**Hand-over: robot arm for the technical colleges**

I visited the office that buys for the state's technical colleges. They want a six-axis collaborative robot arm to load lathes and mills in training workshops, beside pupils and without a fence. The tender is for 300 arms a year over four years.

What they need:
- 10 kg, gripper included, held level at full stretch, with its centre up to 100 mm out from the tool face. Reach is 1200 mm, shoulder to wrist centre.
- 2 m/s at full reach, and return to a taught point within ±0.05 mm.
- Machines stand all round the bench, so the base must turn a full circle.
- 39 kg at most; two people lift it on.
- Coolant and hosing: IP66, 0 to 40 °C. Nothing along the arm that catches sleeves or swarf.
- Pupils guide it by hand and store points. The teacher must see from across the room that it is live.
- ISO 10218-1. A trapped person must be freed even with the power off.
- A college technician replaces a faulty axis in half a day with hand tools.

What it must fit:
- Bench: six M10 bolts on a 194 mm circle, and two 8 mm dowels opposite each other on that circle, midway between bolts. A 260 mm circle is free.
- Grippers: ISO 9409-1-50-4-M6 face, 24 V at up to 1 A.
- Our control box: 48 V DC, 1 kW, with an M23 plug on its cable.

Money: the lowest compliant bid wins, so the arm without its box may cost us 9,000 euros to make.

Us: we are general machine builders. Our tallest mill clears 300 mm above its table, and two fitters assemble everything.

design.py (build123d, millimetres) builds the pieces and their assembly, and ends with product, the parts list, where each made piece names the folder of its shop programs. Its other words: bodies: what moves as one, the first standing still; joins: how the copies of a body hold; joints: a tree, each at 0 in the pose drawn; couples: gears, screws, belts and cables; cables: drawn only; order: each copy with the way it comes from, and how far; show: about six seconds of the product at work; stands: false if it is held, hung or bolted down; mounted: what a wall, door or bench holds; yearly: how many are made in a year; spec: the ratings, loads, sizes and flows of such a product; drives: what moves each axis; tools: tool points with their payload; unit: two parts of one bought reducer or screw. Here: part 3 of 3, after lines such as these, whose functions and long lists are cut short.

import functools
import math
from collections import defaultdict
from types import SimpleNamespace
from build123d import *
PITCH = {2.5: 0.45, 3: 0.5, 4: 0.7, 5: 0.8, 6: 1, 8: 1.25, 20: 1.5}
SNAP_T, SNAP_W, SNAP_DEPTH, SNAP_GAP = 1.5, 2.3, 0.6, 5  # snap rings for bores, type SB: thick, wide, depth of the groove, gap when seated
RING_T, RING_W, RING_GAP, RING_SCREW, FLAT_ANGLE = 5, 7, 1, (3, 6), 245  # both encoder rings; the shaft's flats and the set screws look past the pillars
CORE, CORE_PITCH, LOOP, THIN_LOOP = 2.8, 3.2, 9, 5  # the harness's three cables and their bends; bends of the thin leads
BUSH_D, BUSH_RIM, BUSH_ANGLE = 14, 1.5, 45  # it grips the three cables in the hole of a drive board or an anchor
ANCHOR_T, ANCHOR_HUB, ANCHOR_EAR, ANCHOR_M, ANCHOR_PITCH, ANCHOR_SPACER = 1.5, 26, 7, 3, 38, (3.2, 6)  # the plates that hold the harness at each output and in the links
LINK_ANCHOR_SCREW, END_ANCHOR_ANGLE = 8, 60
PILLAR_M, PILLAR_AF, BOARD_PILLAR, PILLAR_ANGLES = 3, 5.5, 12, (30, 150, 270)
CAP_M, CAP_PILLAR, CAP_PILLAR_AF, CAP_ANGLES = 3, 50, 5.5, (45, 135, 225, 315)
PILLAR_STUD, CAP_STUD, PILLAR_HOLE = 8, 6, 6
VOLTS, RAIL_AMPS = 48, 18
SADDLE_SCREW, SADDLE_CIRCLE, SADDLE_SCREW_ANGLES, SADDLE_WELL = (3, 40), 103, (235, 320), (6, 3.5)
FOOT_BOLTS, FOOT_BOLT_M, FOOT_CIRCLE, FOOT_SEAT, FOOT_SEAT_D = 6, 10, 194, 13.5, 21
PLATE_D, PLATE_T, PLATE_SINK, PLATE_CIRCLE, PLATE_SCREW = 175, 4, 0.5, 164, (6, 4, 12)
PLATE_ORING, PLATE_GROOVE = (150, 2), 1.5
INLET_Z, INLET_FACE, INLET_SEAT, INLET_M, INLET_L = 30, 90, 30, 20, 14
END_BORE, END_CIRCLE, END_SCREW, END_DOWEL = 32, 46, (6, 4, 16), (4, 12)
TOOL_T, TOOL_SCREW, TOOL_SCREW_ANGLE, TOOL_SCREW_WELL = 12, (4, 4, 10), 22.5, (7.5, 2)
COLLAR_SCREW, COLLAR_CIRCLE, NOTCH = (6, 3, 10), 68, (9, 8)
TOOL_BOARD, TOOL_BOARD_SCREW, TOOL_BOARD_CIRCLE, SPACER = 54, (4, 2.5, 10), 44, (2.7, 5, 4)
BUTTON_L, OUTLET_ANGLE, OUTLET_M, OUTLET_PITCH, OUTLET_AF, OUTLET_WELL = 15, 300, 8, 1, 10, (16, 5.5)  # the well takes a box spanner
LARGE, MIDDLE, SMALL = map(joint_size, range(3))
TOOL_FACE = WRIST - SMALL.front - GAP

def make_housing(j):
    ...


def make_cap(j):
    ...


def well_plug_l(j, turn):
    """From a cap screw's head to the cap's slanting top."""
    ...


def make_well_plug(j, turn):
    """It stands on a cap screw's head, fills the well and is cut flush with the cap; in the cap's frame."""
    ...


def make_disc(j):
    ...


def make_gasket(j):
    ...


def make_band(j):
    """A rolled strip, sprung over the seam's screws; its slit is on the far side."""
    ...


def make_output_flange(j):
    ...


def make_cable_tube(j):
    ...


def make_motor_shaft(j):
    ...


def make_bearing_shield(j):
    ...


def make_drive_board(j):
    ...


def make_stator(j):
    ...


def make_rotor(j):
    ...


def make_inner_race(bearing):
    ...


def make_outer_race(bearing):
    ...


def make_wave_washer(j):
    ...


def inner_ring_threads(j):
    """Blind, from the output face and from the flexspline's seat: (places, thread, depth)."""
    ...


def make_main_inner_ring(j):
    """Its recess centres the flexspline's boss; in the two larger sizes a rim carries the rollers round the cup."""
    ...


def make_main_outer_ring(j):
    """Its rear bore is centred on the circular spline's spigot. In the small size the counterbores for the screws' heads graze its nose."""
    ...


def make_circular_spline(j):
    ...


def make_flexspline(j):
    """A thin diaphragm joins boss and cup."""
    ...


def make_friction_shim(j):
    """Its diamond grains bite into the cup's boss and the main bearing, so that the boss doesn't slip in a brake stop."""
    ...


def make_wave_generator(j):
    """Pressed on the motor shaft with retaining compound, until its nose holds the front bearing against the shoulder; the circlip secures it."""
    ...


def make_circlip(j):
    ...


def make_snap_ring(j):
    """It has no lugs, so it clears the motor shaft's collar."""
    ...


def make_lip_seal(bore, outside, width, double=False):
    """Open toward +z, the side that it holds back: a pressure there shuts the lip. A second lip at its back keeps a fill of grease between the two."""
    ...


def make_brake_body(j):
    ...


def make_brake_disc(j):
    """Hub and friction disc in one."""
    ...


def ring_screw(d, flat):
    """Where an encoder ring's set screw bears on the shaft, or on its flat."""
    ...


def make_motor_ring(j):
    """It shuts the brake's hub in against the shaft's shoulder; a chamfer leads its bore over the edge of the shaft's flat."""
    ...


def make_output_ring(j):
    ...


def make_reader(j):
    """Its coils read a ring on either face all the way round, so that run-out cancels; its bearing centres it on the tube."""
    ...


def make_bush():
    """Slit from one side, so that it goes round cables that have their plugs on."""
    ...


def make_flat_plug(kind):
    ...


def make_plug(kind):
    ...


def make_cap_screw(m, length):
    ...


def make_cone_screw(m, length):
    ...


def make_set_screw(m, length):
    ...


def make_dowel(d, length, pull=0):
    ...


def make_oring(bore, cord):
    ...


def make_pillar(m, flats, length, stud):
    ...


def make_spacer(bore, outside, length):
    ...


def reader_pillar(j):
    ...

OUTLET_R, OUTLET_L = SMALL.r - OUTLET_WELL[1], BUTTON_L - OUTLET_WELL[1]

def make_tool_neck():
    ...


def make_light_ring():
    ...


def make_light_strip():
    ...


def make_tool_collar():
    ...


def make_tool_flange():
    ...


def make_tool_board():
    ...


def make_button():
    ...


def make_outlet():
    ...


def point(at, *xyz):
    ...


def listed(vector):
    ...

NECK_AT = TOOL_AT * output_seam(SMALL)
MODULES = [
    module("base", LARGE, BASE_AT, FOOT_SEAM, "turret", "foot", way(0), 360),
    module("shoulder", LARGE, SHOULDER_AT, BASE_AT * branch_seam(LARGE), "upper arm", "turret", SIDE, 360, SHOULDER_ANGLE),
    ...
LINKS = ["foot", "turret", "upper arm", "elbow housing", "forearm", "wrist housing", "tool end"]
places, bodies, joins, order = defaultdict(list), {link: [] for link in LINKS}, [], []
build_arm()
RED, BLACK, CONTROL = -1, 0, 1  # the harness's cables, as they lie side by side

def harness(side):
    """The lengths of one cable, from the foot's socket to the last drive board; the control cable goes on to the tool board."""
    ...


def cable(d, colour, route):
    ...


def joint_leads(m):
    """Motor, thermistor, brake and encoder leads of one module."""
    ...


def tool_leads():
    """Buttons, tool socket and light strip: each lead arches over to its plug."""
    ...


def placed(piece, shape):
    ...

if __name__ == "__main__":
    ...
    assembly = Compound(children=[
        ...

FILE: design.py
        *placed("Large rim pillar", make_pillar(CAP_M, CAP_PILLAR_AF, LARGE.rim_pillar, CAP_STUD)),  # Large rim pillar
        *placed("Large O-ring", make_oring(*LARGE.oring)),  # Large O-ring
        *placed("Large dowel", make_dowel(*LARGE.dowel)),  # Large dowel
        *placed("Large seam screw", make_cone_screw(*LARGE.seam_screw[1:])),  # Large seam screw
        *placed("Large gear screw", make_cap_screw(*LARGE.gear_screw[1:])),  # Large gear screw
        *placed("Large cup screw", make_cap_screw(*LARGE.cup_screw[1:])),  # Large cup screw
        *placed("Large output screw", make_cap_screw(*LARGE.out_screw[1:])),  # Large output screw
        *placed("Middle housing", make_housing(MIDDLE)),  # Middle housing
        *placed("Middle cap", make_cap(MIDDLE)),  # Middle cap
        *placed("Middle disc", make_disc(MIDDLE)),  # Middle disc
        *placed("Middle cap gasket", make_gasket(MIDDLE)),  # Middle cap gasket
        *placed("Middle well plug 45", make_well_plug(MIDDLE, 45)),  # Middle well plug 45
        *placed("Middle well plug 135", make_well_plug(MIDDLE, 135)),  # Middle well plug 135
        *placed("Middle well plug 225", make_well_plug(MIDDLE, 225)),  # Middle well plug 225
        *placed("Middle well plug 315", make_well_plug(MIDDLE, 315)),  # Middle well plug 315
        *placed("Middle band", make_band(MIDDLE)),  # Middle band
        *placed("Middle output flange", make_output_flange(MIDDLE)),  # Middle output flange
        *placed("Middle cable tube", make_cable_tube(MIDDLE)),  # Middle cable tube
        *placed("Middle motor shaft", make_motor_shaft(MIDDLE)),  # Middle motor shaft
        *placed("Middle bearing shield", make_bearing_shield(MIDDLE)),  # Middle bearing shield
        *placed("Middle drive board", make_drive_board(MIDDLE)),  # Middle drive board
        *placed("Middle stator", make_stator(MIDDLE)),  # Middle stator
        *placed("Middle rotor", make_rotor(MIDDLE)),  # Middle rotor
        *placed("Middle bearing inner ring", make_inner_race(MIDDLE.bearing)),  # Middle bearing inner ring
        *placed("Middle bearing outer ring", make_outer_race(MIDDLE.bearing)),  # Middle bearing outer ring
        *placed("Middle snap ring", make_snap_ring(MIDDLE)),  # Middle snap ring
        *placed("Middle wave washer", make_wave_washer(MIDDLE)),  # Middle wave washer
        *placed("Middle main bearing outer ring", make_main_outer_ring(MIDDLE)),  # Middle main bearing outer ring
        *placed("Middle main bearing inner ring", make_main_inner_ring(MIDDLE)),  # Middle main bearing inner ring
        *placed("Middle circular spline", make_circular_spline(MIDDLE)),  # Middle circular spline
        *placed("Middle flexspline", make_flexspline(MIDDLE)),  # Middle flexspline
        *placed("Middle friction shim", make_friction_shim(MIDDLE)),  # Middle friction shim
        *placed("Middle wave generator", make_wave_generator(MIDDLE)),  # Middle wave generator
        *placed("Middle circlip", make_circlip(MIDDLE)),  # Middle circlip
        *placed("Middle inner seal", make_lip_seal(*MIDDLE.tube_seal)),  # Middle inner seal
        *placed("Middle lip seal", make_lip_seal(*MIDDLE.seal, double=True)),  # Middle lip seal
        *placed("Middle brake", make_brake_body(MIDDLE)),  # Middle brake
        *placed("Middle brake disc", make_brake_disc(MIDDLE)),  # Middle brake disc
        *placed("Middle motor encoder ring", make_motor_ring(MIDDLE)),  # Middle motor encoder ring
        *placed("Middle output encoder ring", make_output_ring(MIDDLE)),  # Middle output encoder ring
        *placed("Middle encoder reader", make_reader(MIDDLE)),  # Middle encoder reader
        *placed("Middle tube bearing inner ring", make_inner_race(MIDDLE.tube_bearing)),  # Middle tube bearing inner ring
        *placed("Middle tube bearing outer ring", make_outer_race(MIDDLE.tube_bearing)),  # Middle tube bearing outer ring
        *placed("Middle anchor spacer", make_spacer(*ANCHOR_SPACER, MIDDLE.anchor[0])),  # Middle anchor spacer
        *placed("Middle anchor screw", make_cap_screw(ANCHOR_M, MIDDLE.anchor[1])),  # Middle anchor screw
        *placed("Middle reader pillar", make_pillar(PILLAR_M, PILLAR_AF, reader_pillar(MIDDLE), PILLAR_STUD)),  # Middle reader pillar
        *placed("Middle rim pillar", make_pillar(CAP_M, CAP_PILLAR_AF, MIDDLE.rim_pillar, CAP_STUD)),  # Middle rim pillar
        *placed("Middle O-ring", make_oring(*MIDDLE.oring)),  # Middle O-ring
        *placed("Middle dowel", make_dowel(*MIDDLE.dowel)),  # Middle dowel
        *placed("Middle seam screw", make_cone_screw(*MIDDLE.seam_screw[1:])),  # Middle seam screw
        *placed("Middle gear screw", make_cap_screw(*MIDDLE.gear_screw[1:])),  # Middle gear screw
        *placed("Middle cup screw", make_cap_screw(*MIDDLE.cup_screw[1:])),  # Middle cup screw
        *placed("Middle output screw", make_cap_screw(*MIDDLE.out_screw[1:])),  # Middle output screw
        *placed("Small housing", make_housing(SMALL)),  # Small housing
        *placed("Small cap", make_cap(SMALL)),  # Small cap
        *placed("Small disc", make_disc(SMALL)),  # Small disc
        *placed("Small cap gasket", make_gasket(SMALL)),  # Small cap gasket
        *placed("Small well plug 45", make_well_plug(SMALL, 45)),  # Small well plug 45
        *placed("Small well plug 135", make_well_plug(SMALL, 135)),  # Small well plug 135
        *placed("Small well plug 225", make_well_plug(SMALL, 225)),  # Small well plug 225
        *placed("Small well plug 315", make_well_plug(SMALL, 315)),  # Small well plug 315
        *placed("Small band", make_band(SMALL)),  # Small band
        *placed("Small output flange", make_output_flange(SMALL)),  # Small output flange
        *placed("Small cable tube", make_cable_tube(SMALL)),  # Small cable tube
        *placed("Small motor shaft", make_motor_shaft(SMALL)),  # Small motor shaft
        *placed("Small bearing shield", make_bearing_shield(SMALL)),  # Small bearing shield
        *placed("Small drive board", make_drive_board(SMALL)),  # Small drive board
        *placed("Small stator", make_stator(SMALL)),  # Small stator
        *placed("Small rotor", make_rotor(SMALL)),  # Small rotor
        *placed("Small bearing inner ring", make_inner_race(SMALL.bearing)),  # Small bearing inner ring
        *placed("Small bearing outer ring", make_outer_race(SMALL.bearing)),  # Small bearing outer ring
        *placed("Small snap ring", make_snap_ring(SMALL)),  # Small snap ring
        *placed("Small wave washer", make_wave_washer(SMALL)),  # Small wave washer
        *placed("Small main bearing outer ring", make_main_outer_ring(SMALL)),  # Small main bearing outer ring
        *placed("Small main bearing inner ring", make_main_inner_ring(SMALL)),  # Small main bearing inner ring
        *placed("Small circular spline", make_circular_spline(SMALL)),  # Small circular spline
        *placed("Small flexspline", make_flexspline(SMALL)),  # Small flexspline
        *placed("Small wave generator", make_wave_generator(SMALL)),  # Small wave generator
        *placed("Small circlip", make_circlip(SMALL)),  # Small circlip
        *placed("Small inner seal", make_lip_seal(*SMALL.tube_seal)),  # Small inner seal
        *placed("Small lip seal", make_lip_seal(*SMALL.seal, double=True)),  # Small lip seal
        *placed("Small brake", make_brake_body(SMALL)),  # Small brake
        *placed("Small brake disc", make_brake_disc(SMALL)),  # Small brake disc
        *placed("Small motor encoder ring", make_motor_ring(SMALL)),  # Small motor encoder ring
        *placed("Small output encoder ring", make_output_ring(SMALL)),  # Small output encoder ring
        *placed("Small encoder reader", make_reader(SMALL)),  # Small encoder reader
        *placed("Small tube bearing inner ring", make_inner_race(SMALL.tube_bearing)),  # Small tube bearing inner ring
        *placed("Small tube bearing outer ring", make_outer_race(SMALL.tube_bearing)),  # Small tube bearing outer ring
        *placed("Small anchor spacer", make_spacer(*ANCHOR_SPACER, SMALL.anchor[0])),  # Small anchor spacer
        *placed("Small anchor screw", make_cap_screw(ANCHOR_M, SMALL.anchor[1])),  # Small anchor screw
        *placed("Small reader pillar", make_pillar(PILLAR_M, PILLAR_AF, reader_pillar(SMALL), PILLAR_STUD)),  # Small reader pillar
        *placed("Small rim pillar", make_pillar(CAP_M, CAP_PILLAR_AF, SMALL.rim_pillar, CAP_STUD)),  # Small rim pillar
        *placed("Small O-ring", make_oring(*SMALL.oring)),  # Small O-ring
        *placed("Small dowel", make_dowel(*SMALL.dowel)),  # Small dowel
        *placed("Small seam screw", make_cone_screw(*SMALL.seam_screw[1:])),  # Small seam screw
        *placed("Small gear screw", make_cap_screw(*SMALL.gear_screw[1:])),  # Small gear screw
        *placed("Small cup screw", make_cap_screw(*SMALL.cup_screw[1:])),  # Small cup screw
        *placed("Small output screw", make_cap_screw(*SMALL.out_screw[1:])),  # Small output screw
        *placed("Board pillar", make_pillar(PILLAR_M, PILLAR_AF, BOARD_PILLAR, PILLAR_HOLE)),  # Board pillar
        *placed("Board screw", make_cap_screw(PILLAR_M, 6)),  # Board screw
        *placed("Encoder screw", make_set_screw(*RING_SCREW)),  # Encoder screw
        *placed("Cap pillar", make_pillar(CAP_M, CAP_PILLAR_AF, CAP_PILLAR, CAP_STUD)),  # Cap pillar
        *placed("Cap screw", make_cap_screw(CAP_M, 8)),  # Cap screw
        *placed("Cable bush", make_bush()),  # Cable bush
        *placed("Harness plug", make_flat_plug("Harness plug")),  # Harness plug
        *placed("Control plug", make_flat_plug("Control plug")),  # Control plug
        *placed("Large motor plug", make_flat_plug("Large motor plug")),  # Large motor plug
        *placed("Motor plug", make_flat_plug("Motor plug")),  # Motor plug
        *placed("Brake plug", make_plug("Brake plug")),  # Brake plug
        *placed("Signal plug", make_plug("Signal plug")),  # Signal plug
        *placed("Outlet plug", make_plug("Outlet plug")),  # Outlet plug
        *placed("Tool neck", make_tool_neck()),  # Tool neck
        *placed("Light strip", make_light_strip()),  # Light strip
        *placed("Light ring", make_light_ring()),  # Light ring
        *placed("Tool collar", make_tool_collar()),  # Tool collar
        *placed("Tool flange", make_tool_flange()),  # Tool flange
        *placed("Tool board", make_tool_board()),  # Tool board
        *placed("Button", make_button()),  # Button
        *placed("Tool socket", make_outlet()),  # Tool socket
        *placed("Tool board spacer", make_spacer(*SPACER)),  # Tool board spacer
        *placed("Tool board screw", make_cap_screw(*TOOL_BOARD_SCREW[1:])),  # Tool board screw
        *placed("Collar screw", make_cone_screw(*COLLAR_SCREW[1:])),  # Collar screw
        *placed("Flange screw", make_cap_screw(*TOOL_SCREW[1:])),  # Flange screw
    ])

# ---------------------------------------------------------------- the product

WHITE, ALUMINIUM, CASTING = "#e9e9e9 paint", "aluminium 6061-T6", "aluminium A356"


def made(folder, material, finish, **more):
    return {"folder": folder, "material": material, "finish": finish, **more}


def bought(name, material, finish, grams, **more):
    return {"bought": name, "material": material, "finish": finish, "grams": grams, **more}


def thread(male, m, start, end, at=Location(), pitch=None):
    return {"male": male, "d": m, "pitch": pitch or PITCH[m], "from": listed(point(at, 0, 0, start)), "to": listed(point(at, 0, 0, end))}


def pillar(m, length, stud, material="brass", finish="brass"):
    return bought(f"hexagon spacer M{m}x{length:g}, male-female", material, finish, round(0.02 * m * m * length, 1),
                  threads=[thread(True, m, 0, -stud), thread(False, m, length, length - PILLAR_HOLE)])


# Grams of the bought pieces: large, middle, small
GRAMS = dict(stator=(950, 450, 115), rotor=(300, 230, 30), outer=(890, 445, 245), inner=(955, 440, 115), spline=(1270, 540, 155), cup=(120, 45, 25), wave=(420, 175, 90),
             race=(29, 22, 18), thin=(7, 4, 3.5), brake=(430, 200, 80), disc=(70, 35, 18), seal=(45, 18, 8), inner_seal=(14, 8, 5), clip=(3.8, 1.8, 1.2),
             ring=(14, 10, 8), reader=(34, 23, 14), snap=(3.8, 3, 2.5), shim=(0.8, 0.5, 0))


def joint_pieces(column, j):
    g, folder = SimpleNamespace(**{name: values[column] for name, values in GRAMS.items()}), j.name.lower() + "_"
    gear = f"strain wave gear set size {j.gear_size}, {j.ratio}:1, cup type, hollow, {j.momentary} Nm momentary"
    main = f"crossed roller bearing for gear size {j.gear_size}, {j.boss[1]}x{j.gear_d}, roller circle {j.rollers[0]}, {j.tilt} Nm tilting, sealed"
    motor = f"frameless servo motor kit {j.stator[0]}x{j.stator[2]}, 48 V, {j.motor_rating}, {j.nm_per_amp} Nm/A, with winding thermistor"
    ball, thin = ("deep groove ball bearing {}-2RS {}x{}x{}".format(*bearing) for bearing in (j.bearing, j.tube_bearing))
    brake = f"spring-applied holding brake {VOLTS} V {j.brake_watts} W, {j.brake_rating}, hollow hub, with hand release lever"
    shim = f"diamond-coated friction shim for the flexspline of gear size {j.gear_size}, {j.shim} thick"
    ring_threads = [thread(False, m, 0, -depth, at) for spots, m, depth in inner_ring_threads(j) for at in spots]
    return {f"{j.name} {name}": piece for name, piece in {
        "housing": made(folder + "housing", CASTING, WHITE),
        "cap": made(folder + "cap", "ABS", "#e9e9e9 plastic"),
        "disc": made(folder + "disc", "ABS", "#1668d0 plastic"),
        "cap gasket": made(folder + "cap_gasket", "foam", "#dcdcdc rubber"),  # self-adhesive EPDM sponge
        **{f"well plug {turn}": bought("soft silicone plug 6x25, slightly tapered, cut flush with the cap", "silicone", "#e9e9e9 rubber", round(0.034 * well_plug_l(j, turn), 1))
           for turn in CAP_ANGLES},
        "band": made(folder + "band", "stainless steel 304", "polished stainless steel", flexible=True),
        "output flange": made(folder + "output_flange", "aluminium 7075-T6", "anodised aluminium"),
        "cable tube": made(folder + "cable_tube", "steel C45", "blackened steel"),
        "motor shaft": made(folder + "motor_shaft", "steel C45", "blackened steel"),
        "bearing shield": made(folder + "bearing_shield", ALUMINIUM, "aluminium"),
        "drive board": made(folder + "drive_board", "FR4", "green plastic"),
        "stator": bought(motor, "steel", "copper", g.stator),
        "rotor": bought(motor, "steel", "steel", g.rotor),
        "bearing inner ring": bought(ball, "bearing steel 100Cr6", "steel", round(0.3 * g.race)),
        "bearing outer ring": bought(ball, "bearing steel 100Cr6", "steel", round(0.7 * g.race)),
        "snap ring": bought(f"snap ring for bores SB {j.bearing[2]}, {SNAP_T} thick, without lugs", "spring steel", "blackened steel", g.snap, flexible=True),
        "wave washer": bought(f"bearing preload wave washer for a {j.bearing[2]} mm seat, {j.washer_free} high when free", "spring steel", "blackened steel", 0.6, flexible=True),
        "main bearing outer ring": bought(main, "bearing steel 100Cr6", "steel", g.outer),
        "main bearing inner ring": bought(main, "bearing steel 100Cr6", "steel", g.inner, threads=ring_threads),
        "circular spline": bought(gear, "ductile iron", "steel", g.spline),
        "flexspline": bought(gear, "alloy steel 42CrMo4", "steel", g.cup),
        **({"friction shim": bought(shim, "spring steel", "nickel", g.shim)} if j.shim else {}),
        "wave generator": bought(gear, "steel", "steel", g.wave),
        "circlip": bought(f"circlip DIN 471 {j.shaft_end}x{j.clip[3]}", "spring steel", "blackened steel", g.clip, flexible=True),
        "inner seal": bought("rotary shaft seal {}x{}x{} FKM".format(*j.tube_seal), "rubber FKM", "brown rubber", g.inner_seal),
        "lip seal": bought("double lip rotary shaft seal {}x{}x{} NBR, stainless spring, grease between the lips".format(*j.seal), "rubber NBR", "black rubber", g.seal),
        "brake": bought(brake, "steel", "zinc steel", g.brake),
        "brake disc": bought(brake, "steel", "blackened steel", g.disc),
        "motor encoder ring": bought(f"absolute inductive encoder ring 17 bit, bore {j.shaft_end} with flat", "aluminium", "black anodised aluminium", g.ring,
                                     threads=[thread(False, RING_SCREW[0], RING_W + j.flat, 0, ring_screw(j.shaft_end, j.flat))]),
        "output encoder ring": bought(f"absolute inductive encoder ring 20 bit, bore {j.ring_seat:g}", "aluminium", "black anodised aluminium", g.ring,
                                      threads=[thread(False, RING_SCREW[0], j.code_r - j.ring_seat / 2, 0, ring_screw(j.ring_seat, 0))]),
        "encoder reader": bought(f"dual absolute inductive encoder reader {2 * j.flange_r:g} mm, a separate circuit for each ring, 3.3 V, BiSS Safety, gaps 0.5 to 1.5, batteryless turn counter, with bearing seat",
                                 "aluminium", "green plastic", g.reader),
        "tube bearing inner ring": bought(thin, "bearing steel 100Cr6", "steel", round(0.4 * g.thin, 1)),
        "tube bearing outer ring": bought(thin, "bearing steel 100Cr6", "steel", round(0.6 * g.thin, 1)),
        "anchor spacer": bought("aluminium spacer {}x{}x{}".format(*ANCHOR_SPACER, j.anchor[0]), "aluminium", "aluminium", round(0.055 * j.anchor[0], 1)),
        "anchor screw": {"bought": f"ISO4762 M{ANCHOR_M}x{j.anchor[1]}"},
        "reader pillar": pillar(PILLAR_M, reader_pillar(j), PILLAR_STUD),
        "rim pillar": pillar(CAP_M, j.rim_pillar, CAP_STUD, "steel", "zinc steel"),
        "O-ring": {"bought": "ORING {}x{}".format(*j.oring)},
        "dowel": bought("pull dowel {}x{}, M{} inside".format(*j.dowel), "steel", "steel", round(0.005 * j.dowel[0] ** 2 * j.dowel[1], 1)),
        "seam screw": {"bought": "ISO10642 M{1}x{2}".format(*j.seam_screw)},
        "gear screw": {"bought": "ISO4762 M{1}x{2}".format(*j.gear_screw)},
        "cup screw": {"bought": "ISO4762 M{1}x{2}".format(*j.cup_screw)},
        "output screw": {"bought": "ISO4762 M{1}x{2}".format(*j.out_screw)},
    }.items()}


def hinges(m):
    parent, child = sorted((m.housing, m.output), key=LINKS.index)
    line = {"type": "hinge", "at": listed(point(m.at, 0, 0, m.j.gear_face)), "axis": listed(m.axis)}
    return [{"name": m.name, "on": parent, "moves": child, **line, "range": m.range}, {"name": m.rotor, "on": m.housing, "moves": m.rotor, **line}]


def gear_ratio(m):
    """The flexspline turns against the wave generator; base and shoulder carry their motors round with them."""
    return m.j.ratio if LINKS.index(m.housing) > LINKS.index(m.output) else -m.j.ratio


product = {
    "name": "Six-axis collaborative robot arm, 10 kg, 1200 mm",
    "yearly": 300,
    "pieces": {
        "Foot": made("foot", CASTING, WHITE),
        "Upper arm": made("upper_arm", CASTING, WHITE),
        "Forearm": made("forearm", CASTING, WHITE),
        "Forearm spigot": made("forearm_spigot", ALUMINIUM, "aluminium"),
        "Foot plate": made("foot_plate", "aluminium 5052-H32", "aluminium"),
        "Cable anchor": made("cable_anchor", "aluminium 5052-H32", "aluminium"),
        "Large link anchor": made("large_link_anchor", "aluminium 5052-H32", "aluminium"),
        "Middle link anchor": made("middle_link_anchor", "aluminium 5052-H32", "aluminium"),
        "Heat saddle": made("heat_saddle", ALUMINIUM, "aluminium"),
        "Heat pad": made("heat_pad", "silicone", "#8fa3b8 rubber"),  # soft gap filler sheet, ceramic filled, 3 W/mK
        "Tool neck": made("tool_neck", ALUMINIUM, "#c4c4c6 anodised aluminium"),
        "Tool collar": made("tool_collar", ALUMINIUM, "#a2a2a5 anodised aluminium"),
        "Tool flange": made("tool_flange", "aluminium 7075-T6", "#4c4c4e anodised aluminium"),
        "Light ring": made("light_ring", "silicone", "#20e8ff rubber"),
        "Tool board": made("tool_board", "FR4", "green plastic"),
        **{name: piece for column, j in enumerate((LARGE, MIDDLE, SMALL)) for name, piece in joint_pieces(column, j).items()},
        "Harness plug": bought("keyed latching 2 pole power connector 30 A, side entry, board socket with plug", "PA6", "yellow plastic", 3),
        "Control plug": bought("keyed latching 6 pole connector 3 A, side entry, board socket with plug", "PA6", "black plastic", 1),
        "Large motor plug": bought("keyed 3+2 pole motor connector 60 A, side entry, board socket with plug", "PA6", "yellow plastic", 9),
        "Motor plug": bought("keyed 3+2 pole motor connector 30 A, side entry, board socket with plug", "PA6", "yellow plastic", 4),
        "Brake plug": bought("keyed 2 pole connector 2 A, board socket with plug", "PA6", "white plastic", 0.5),
        "Signal plug": bought("keyed 6 pole connector 2 A, board socket with plug", "PA6", "white plastic", 0.5),
        "Outlet plug": bought("keyed 8 pole connector 2 A, board socket with plug", "PA6", "white plastic", 0.7),
        "Cable bush": bought(f"slit strain relief grommet for a {BUSH_D} mm hole and three cables", "rubber NBR", "black rubber", 1),
        "Arm socket": bought("M23 panel connector, 2+6 pole, 48 V 30 A, IP67, with its O-ring", "brass", "nickel", 70, threads=[thread(True, INLET_M, 0, -INLET_L)]),
        "Tool socket": bought("M8 panel connector, 8 pole, 1.5 A, IP67, with its O-ring", "brass", "nickel", 7, threads=[thread(True, OUTLET_M, 0, -OUTLET_L, pitch=OUTLET_PITCH)]),
        "Button": bought("sealed push button 8 mm, 3.3 V", "stainless steel 304", "#b4b4b6 anodised aluminium", 4),
        "Light strip": bought("flexible LED strip, cyan, 24 V 1 W", "silicone", "white plastic", 2),
        "Board pillar": pillar(PILLAR_M, BOARD_PILLAR, PILLAR_HOLE),
        "Cap pillar": pillar(CAP_M, CAP_PILLAR, CAP_STUD, "steel", "zinc steel"),
        "Board screw": {"bought": "ISO4762 M3x6"},
        "Cap screw": bought("sealing socket head screw M3x8, O-ring in a groove under the head", "stainless steel 304", "stainless steel", 0.8,
                            threads=[thread(True, CAP_M, 0, -8)]),
        "Encoder screw": {"bought": "ISO4026 M{}x{}".format(*RING_SCREW)},
        "Tool board spacer": bought("nylon spacer {}x{}x{}".format(*SPACER), "PA6", "white plastic", 0.1),
        "Tool board screw": {"bought": "ISO4762 M{1}x{2}".format(*TOOL_BOARD_SCREW)},
        "Collar screw": {"bought": "ISO10642 M{1}x{2}".format(*COLLAR_SCREW)},
        "Flange screw": {"bought": "ISO4762 M{1}x{2}".format(*TOOL_SCREW)},
        "Link anchor screw": {"bought": f"ISO4762 M{ANCHOR_M}x{LINK_ANCHOR_SCREW}"},
        "Saddle screw": {"bought": "ISO4762 M{}x{}".format(*SADDLE_SCREW)},
        "Spigot screw": {"bought": "ISO4762 M{1}x{2}".format(*END_SCREW)},
        "Spigot dowel": {"bought": "ISO2338 {}x{}".format(*END_DOWEL)},
        "Plate screw": {"bought": "ISO10642 M{1}x{2}".format(*PLATE_SCREW)},
        "Plate O-ring": {"bought": "ORING {}x{}".format(*PLATE_ORING)},
    },
    "bodies": bodies,
    "joins": joins,  # gear, cup, output, seam, spigot, collar and flange screws are grade 12.9; they and the encoders' set screws go in with threadlocker
    # No joint has a hard stop: the controller keeps the ranges, and keeps the links off each other and off the floor.
    # The motor's encoder counts its turns without power, so each joint knows which turn of its range it is in.
    "joints": [hinge for m in MODULES for hinge in hinges(m)],
    "couples": [{"follows": m.rotor, "drive": m.name, "ratio": gear_ratio(m), "between": [m.wave, m.cup], "unit": True} for m in MODULES],
    "drives": [{"joint": m.name, "by": [m.stator, m.magnets], "rated": m.j.rated, "peak": m.j.peak, "speed": m.j.speed, "brake": True} for m in MODULES],
    "tools": [{"on": "Tool flange-1", "at": listed(point(NECK_AT, 0, 0, TOOL_FACE)), "payload_kg": 10}],

    # The control box holds the mains fuse, the earth, the 48 V supply and the two-channel stop relay. Its rails come in by the arm socket and run from board to board:
    #   DRIVE, 48 V, limited to 18 A, and its return: the red and black cores, 2.5 mm2 PTFE. It feeds only the bridges, through a fuse of 20, 12 or 5 A on each board.
    #     The braking shunt stays on the arm's side of the box's contactor; each board also has a suppressor diode and electrolytic capacitors.
    #   LOGIC, 48 V, fused 2 A, on through every stop: each board makes 3.3 V, 0.3 A, of it for controller and encoders, a second 3.3 V, 0.1 A, for its monitor, and the tool board 24 V.
    #   SAFE A, 48 V, fused 2 A, through one channel of the stop relay: the brakes' coils, and each board's 12 V, 0.1 A, converter for all its gate drivers.
    #   SAFE B, 48 V, 3 mA, through the other channel: it enables that converter, and only while the board's monitor agrees. No motor can feed these three rails.
    # The stop button has the drives brake to rest; the relay then opens both channels and the contactor. Either channel alone takes away torque and closes the brakes.
    # The controller also closes the brakes whenever the arm waits and nobody holds the guiding button.
    # Force, speed and range are watched twice in each joint. Beside the controller stands a monitor with its own supply, crystal, current amplifiers and bus transceiver.
    #   It listens to both encoders' safety frames, compares its values with the controller's, reports to the box by itself, and can take the gate drivers' supply away.
    # With DRIVE off, the box can lift one brake at a time to free a person; with no power at all, the cap comes off and the brake's lever is pressed.
    # Each length comes with its plugs on, which pass the bare tubes and anchors one at a time; the slit bushes go round it afterwards, before the seam is closed.
    # It is gripped at both ends of each tube and of each link, so no twist or pull reaches a plug. Between the two bushes of a joint it runs as loose, finely stranded cores
    # Motors: three half bridges on the joint's own board, with a shunt in each phase, 38, 22 and 9 A peak by size, on the brown, orange and yellow cores; the winding's thermistor on the white pair.
    # Brakes: a low-side switch with a 12 V gate driver and a 64 V suppressor, which closes them fast, on the blue pair. Encoders: a serial line from each ring's own circuit, both on the grey ribbon.
    # The tool board reads the two buttons and switches the light strip. The tool socket has 24 V, 1.5 A, an RS-485 line of its own, two inputs and two outputs. A strap for the gripper's lead is packed with the arm.
    "cables": [*[cable(CORE, colour, route) for side, colour in ((RED, "red"), (BLACK, "black"), (CONTROL, "violet")) for route in harness(side)],
               *[lead for m in MODULES for lead in joint_leads(m)], *tool_leads()],
    "order": order,
    "show": [
        {"move": {"base": 35, "shoulder": -45, "elbow": 5, "bend": 6}, "seconds": 1.3},
        {"move": {"shoulder": -58, "elbow": 8, "bend": 16, "tool": 90}, "seconds": 0.7},
        {"move": {"base": -60, "shoulder": -25, "elbow": 15, "roll": 90, "bend": 30, "tool": 200}, "seconds": 1.6},
        {"move": {"base": -100, "shoulder": -55, "elbow": 10, "roll": 0, "bend": 11, "tool": 360}, "seconds": 1.2},
        {"move": {"base": 0, "shoulder": 0, "elbow": 0, "bend": 0, "tool": 0}, "seconds": 2},
    ],
    "stands": False,
    "mounted": ["Foot-1"],
    "spec": {"grams": 39000, "volts": VOLTS, "watts": 1000, "ip": 66, "loads": [{"on": "Tool flange-1", "newtons": 98, "way": [0, 0, -1]}],
             "mates": [["Tool flange-1", "PCD 50"], ["Foot-1", f"PCD {FOOT_CIRCLE}"]]},
}
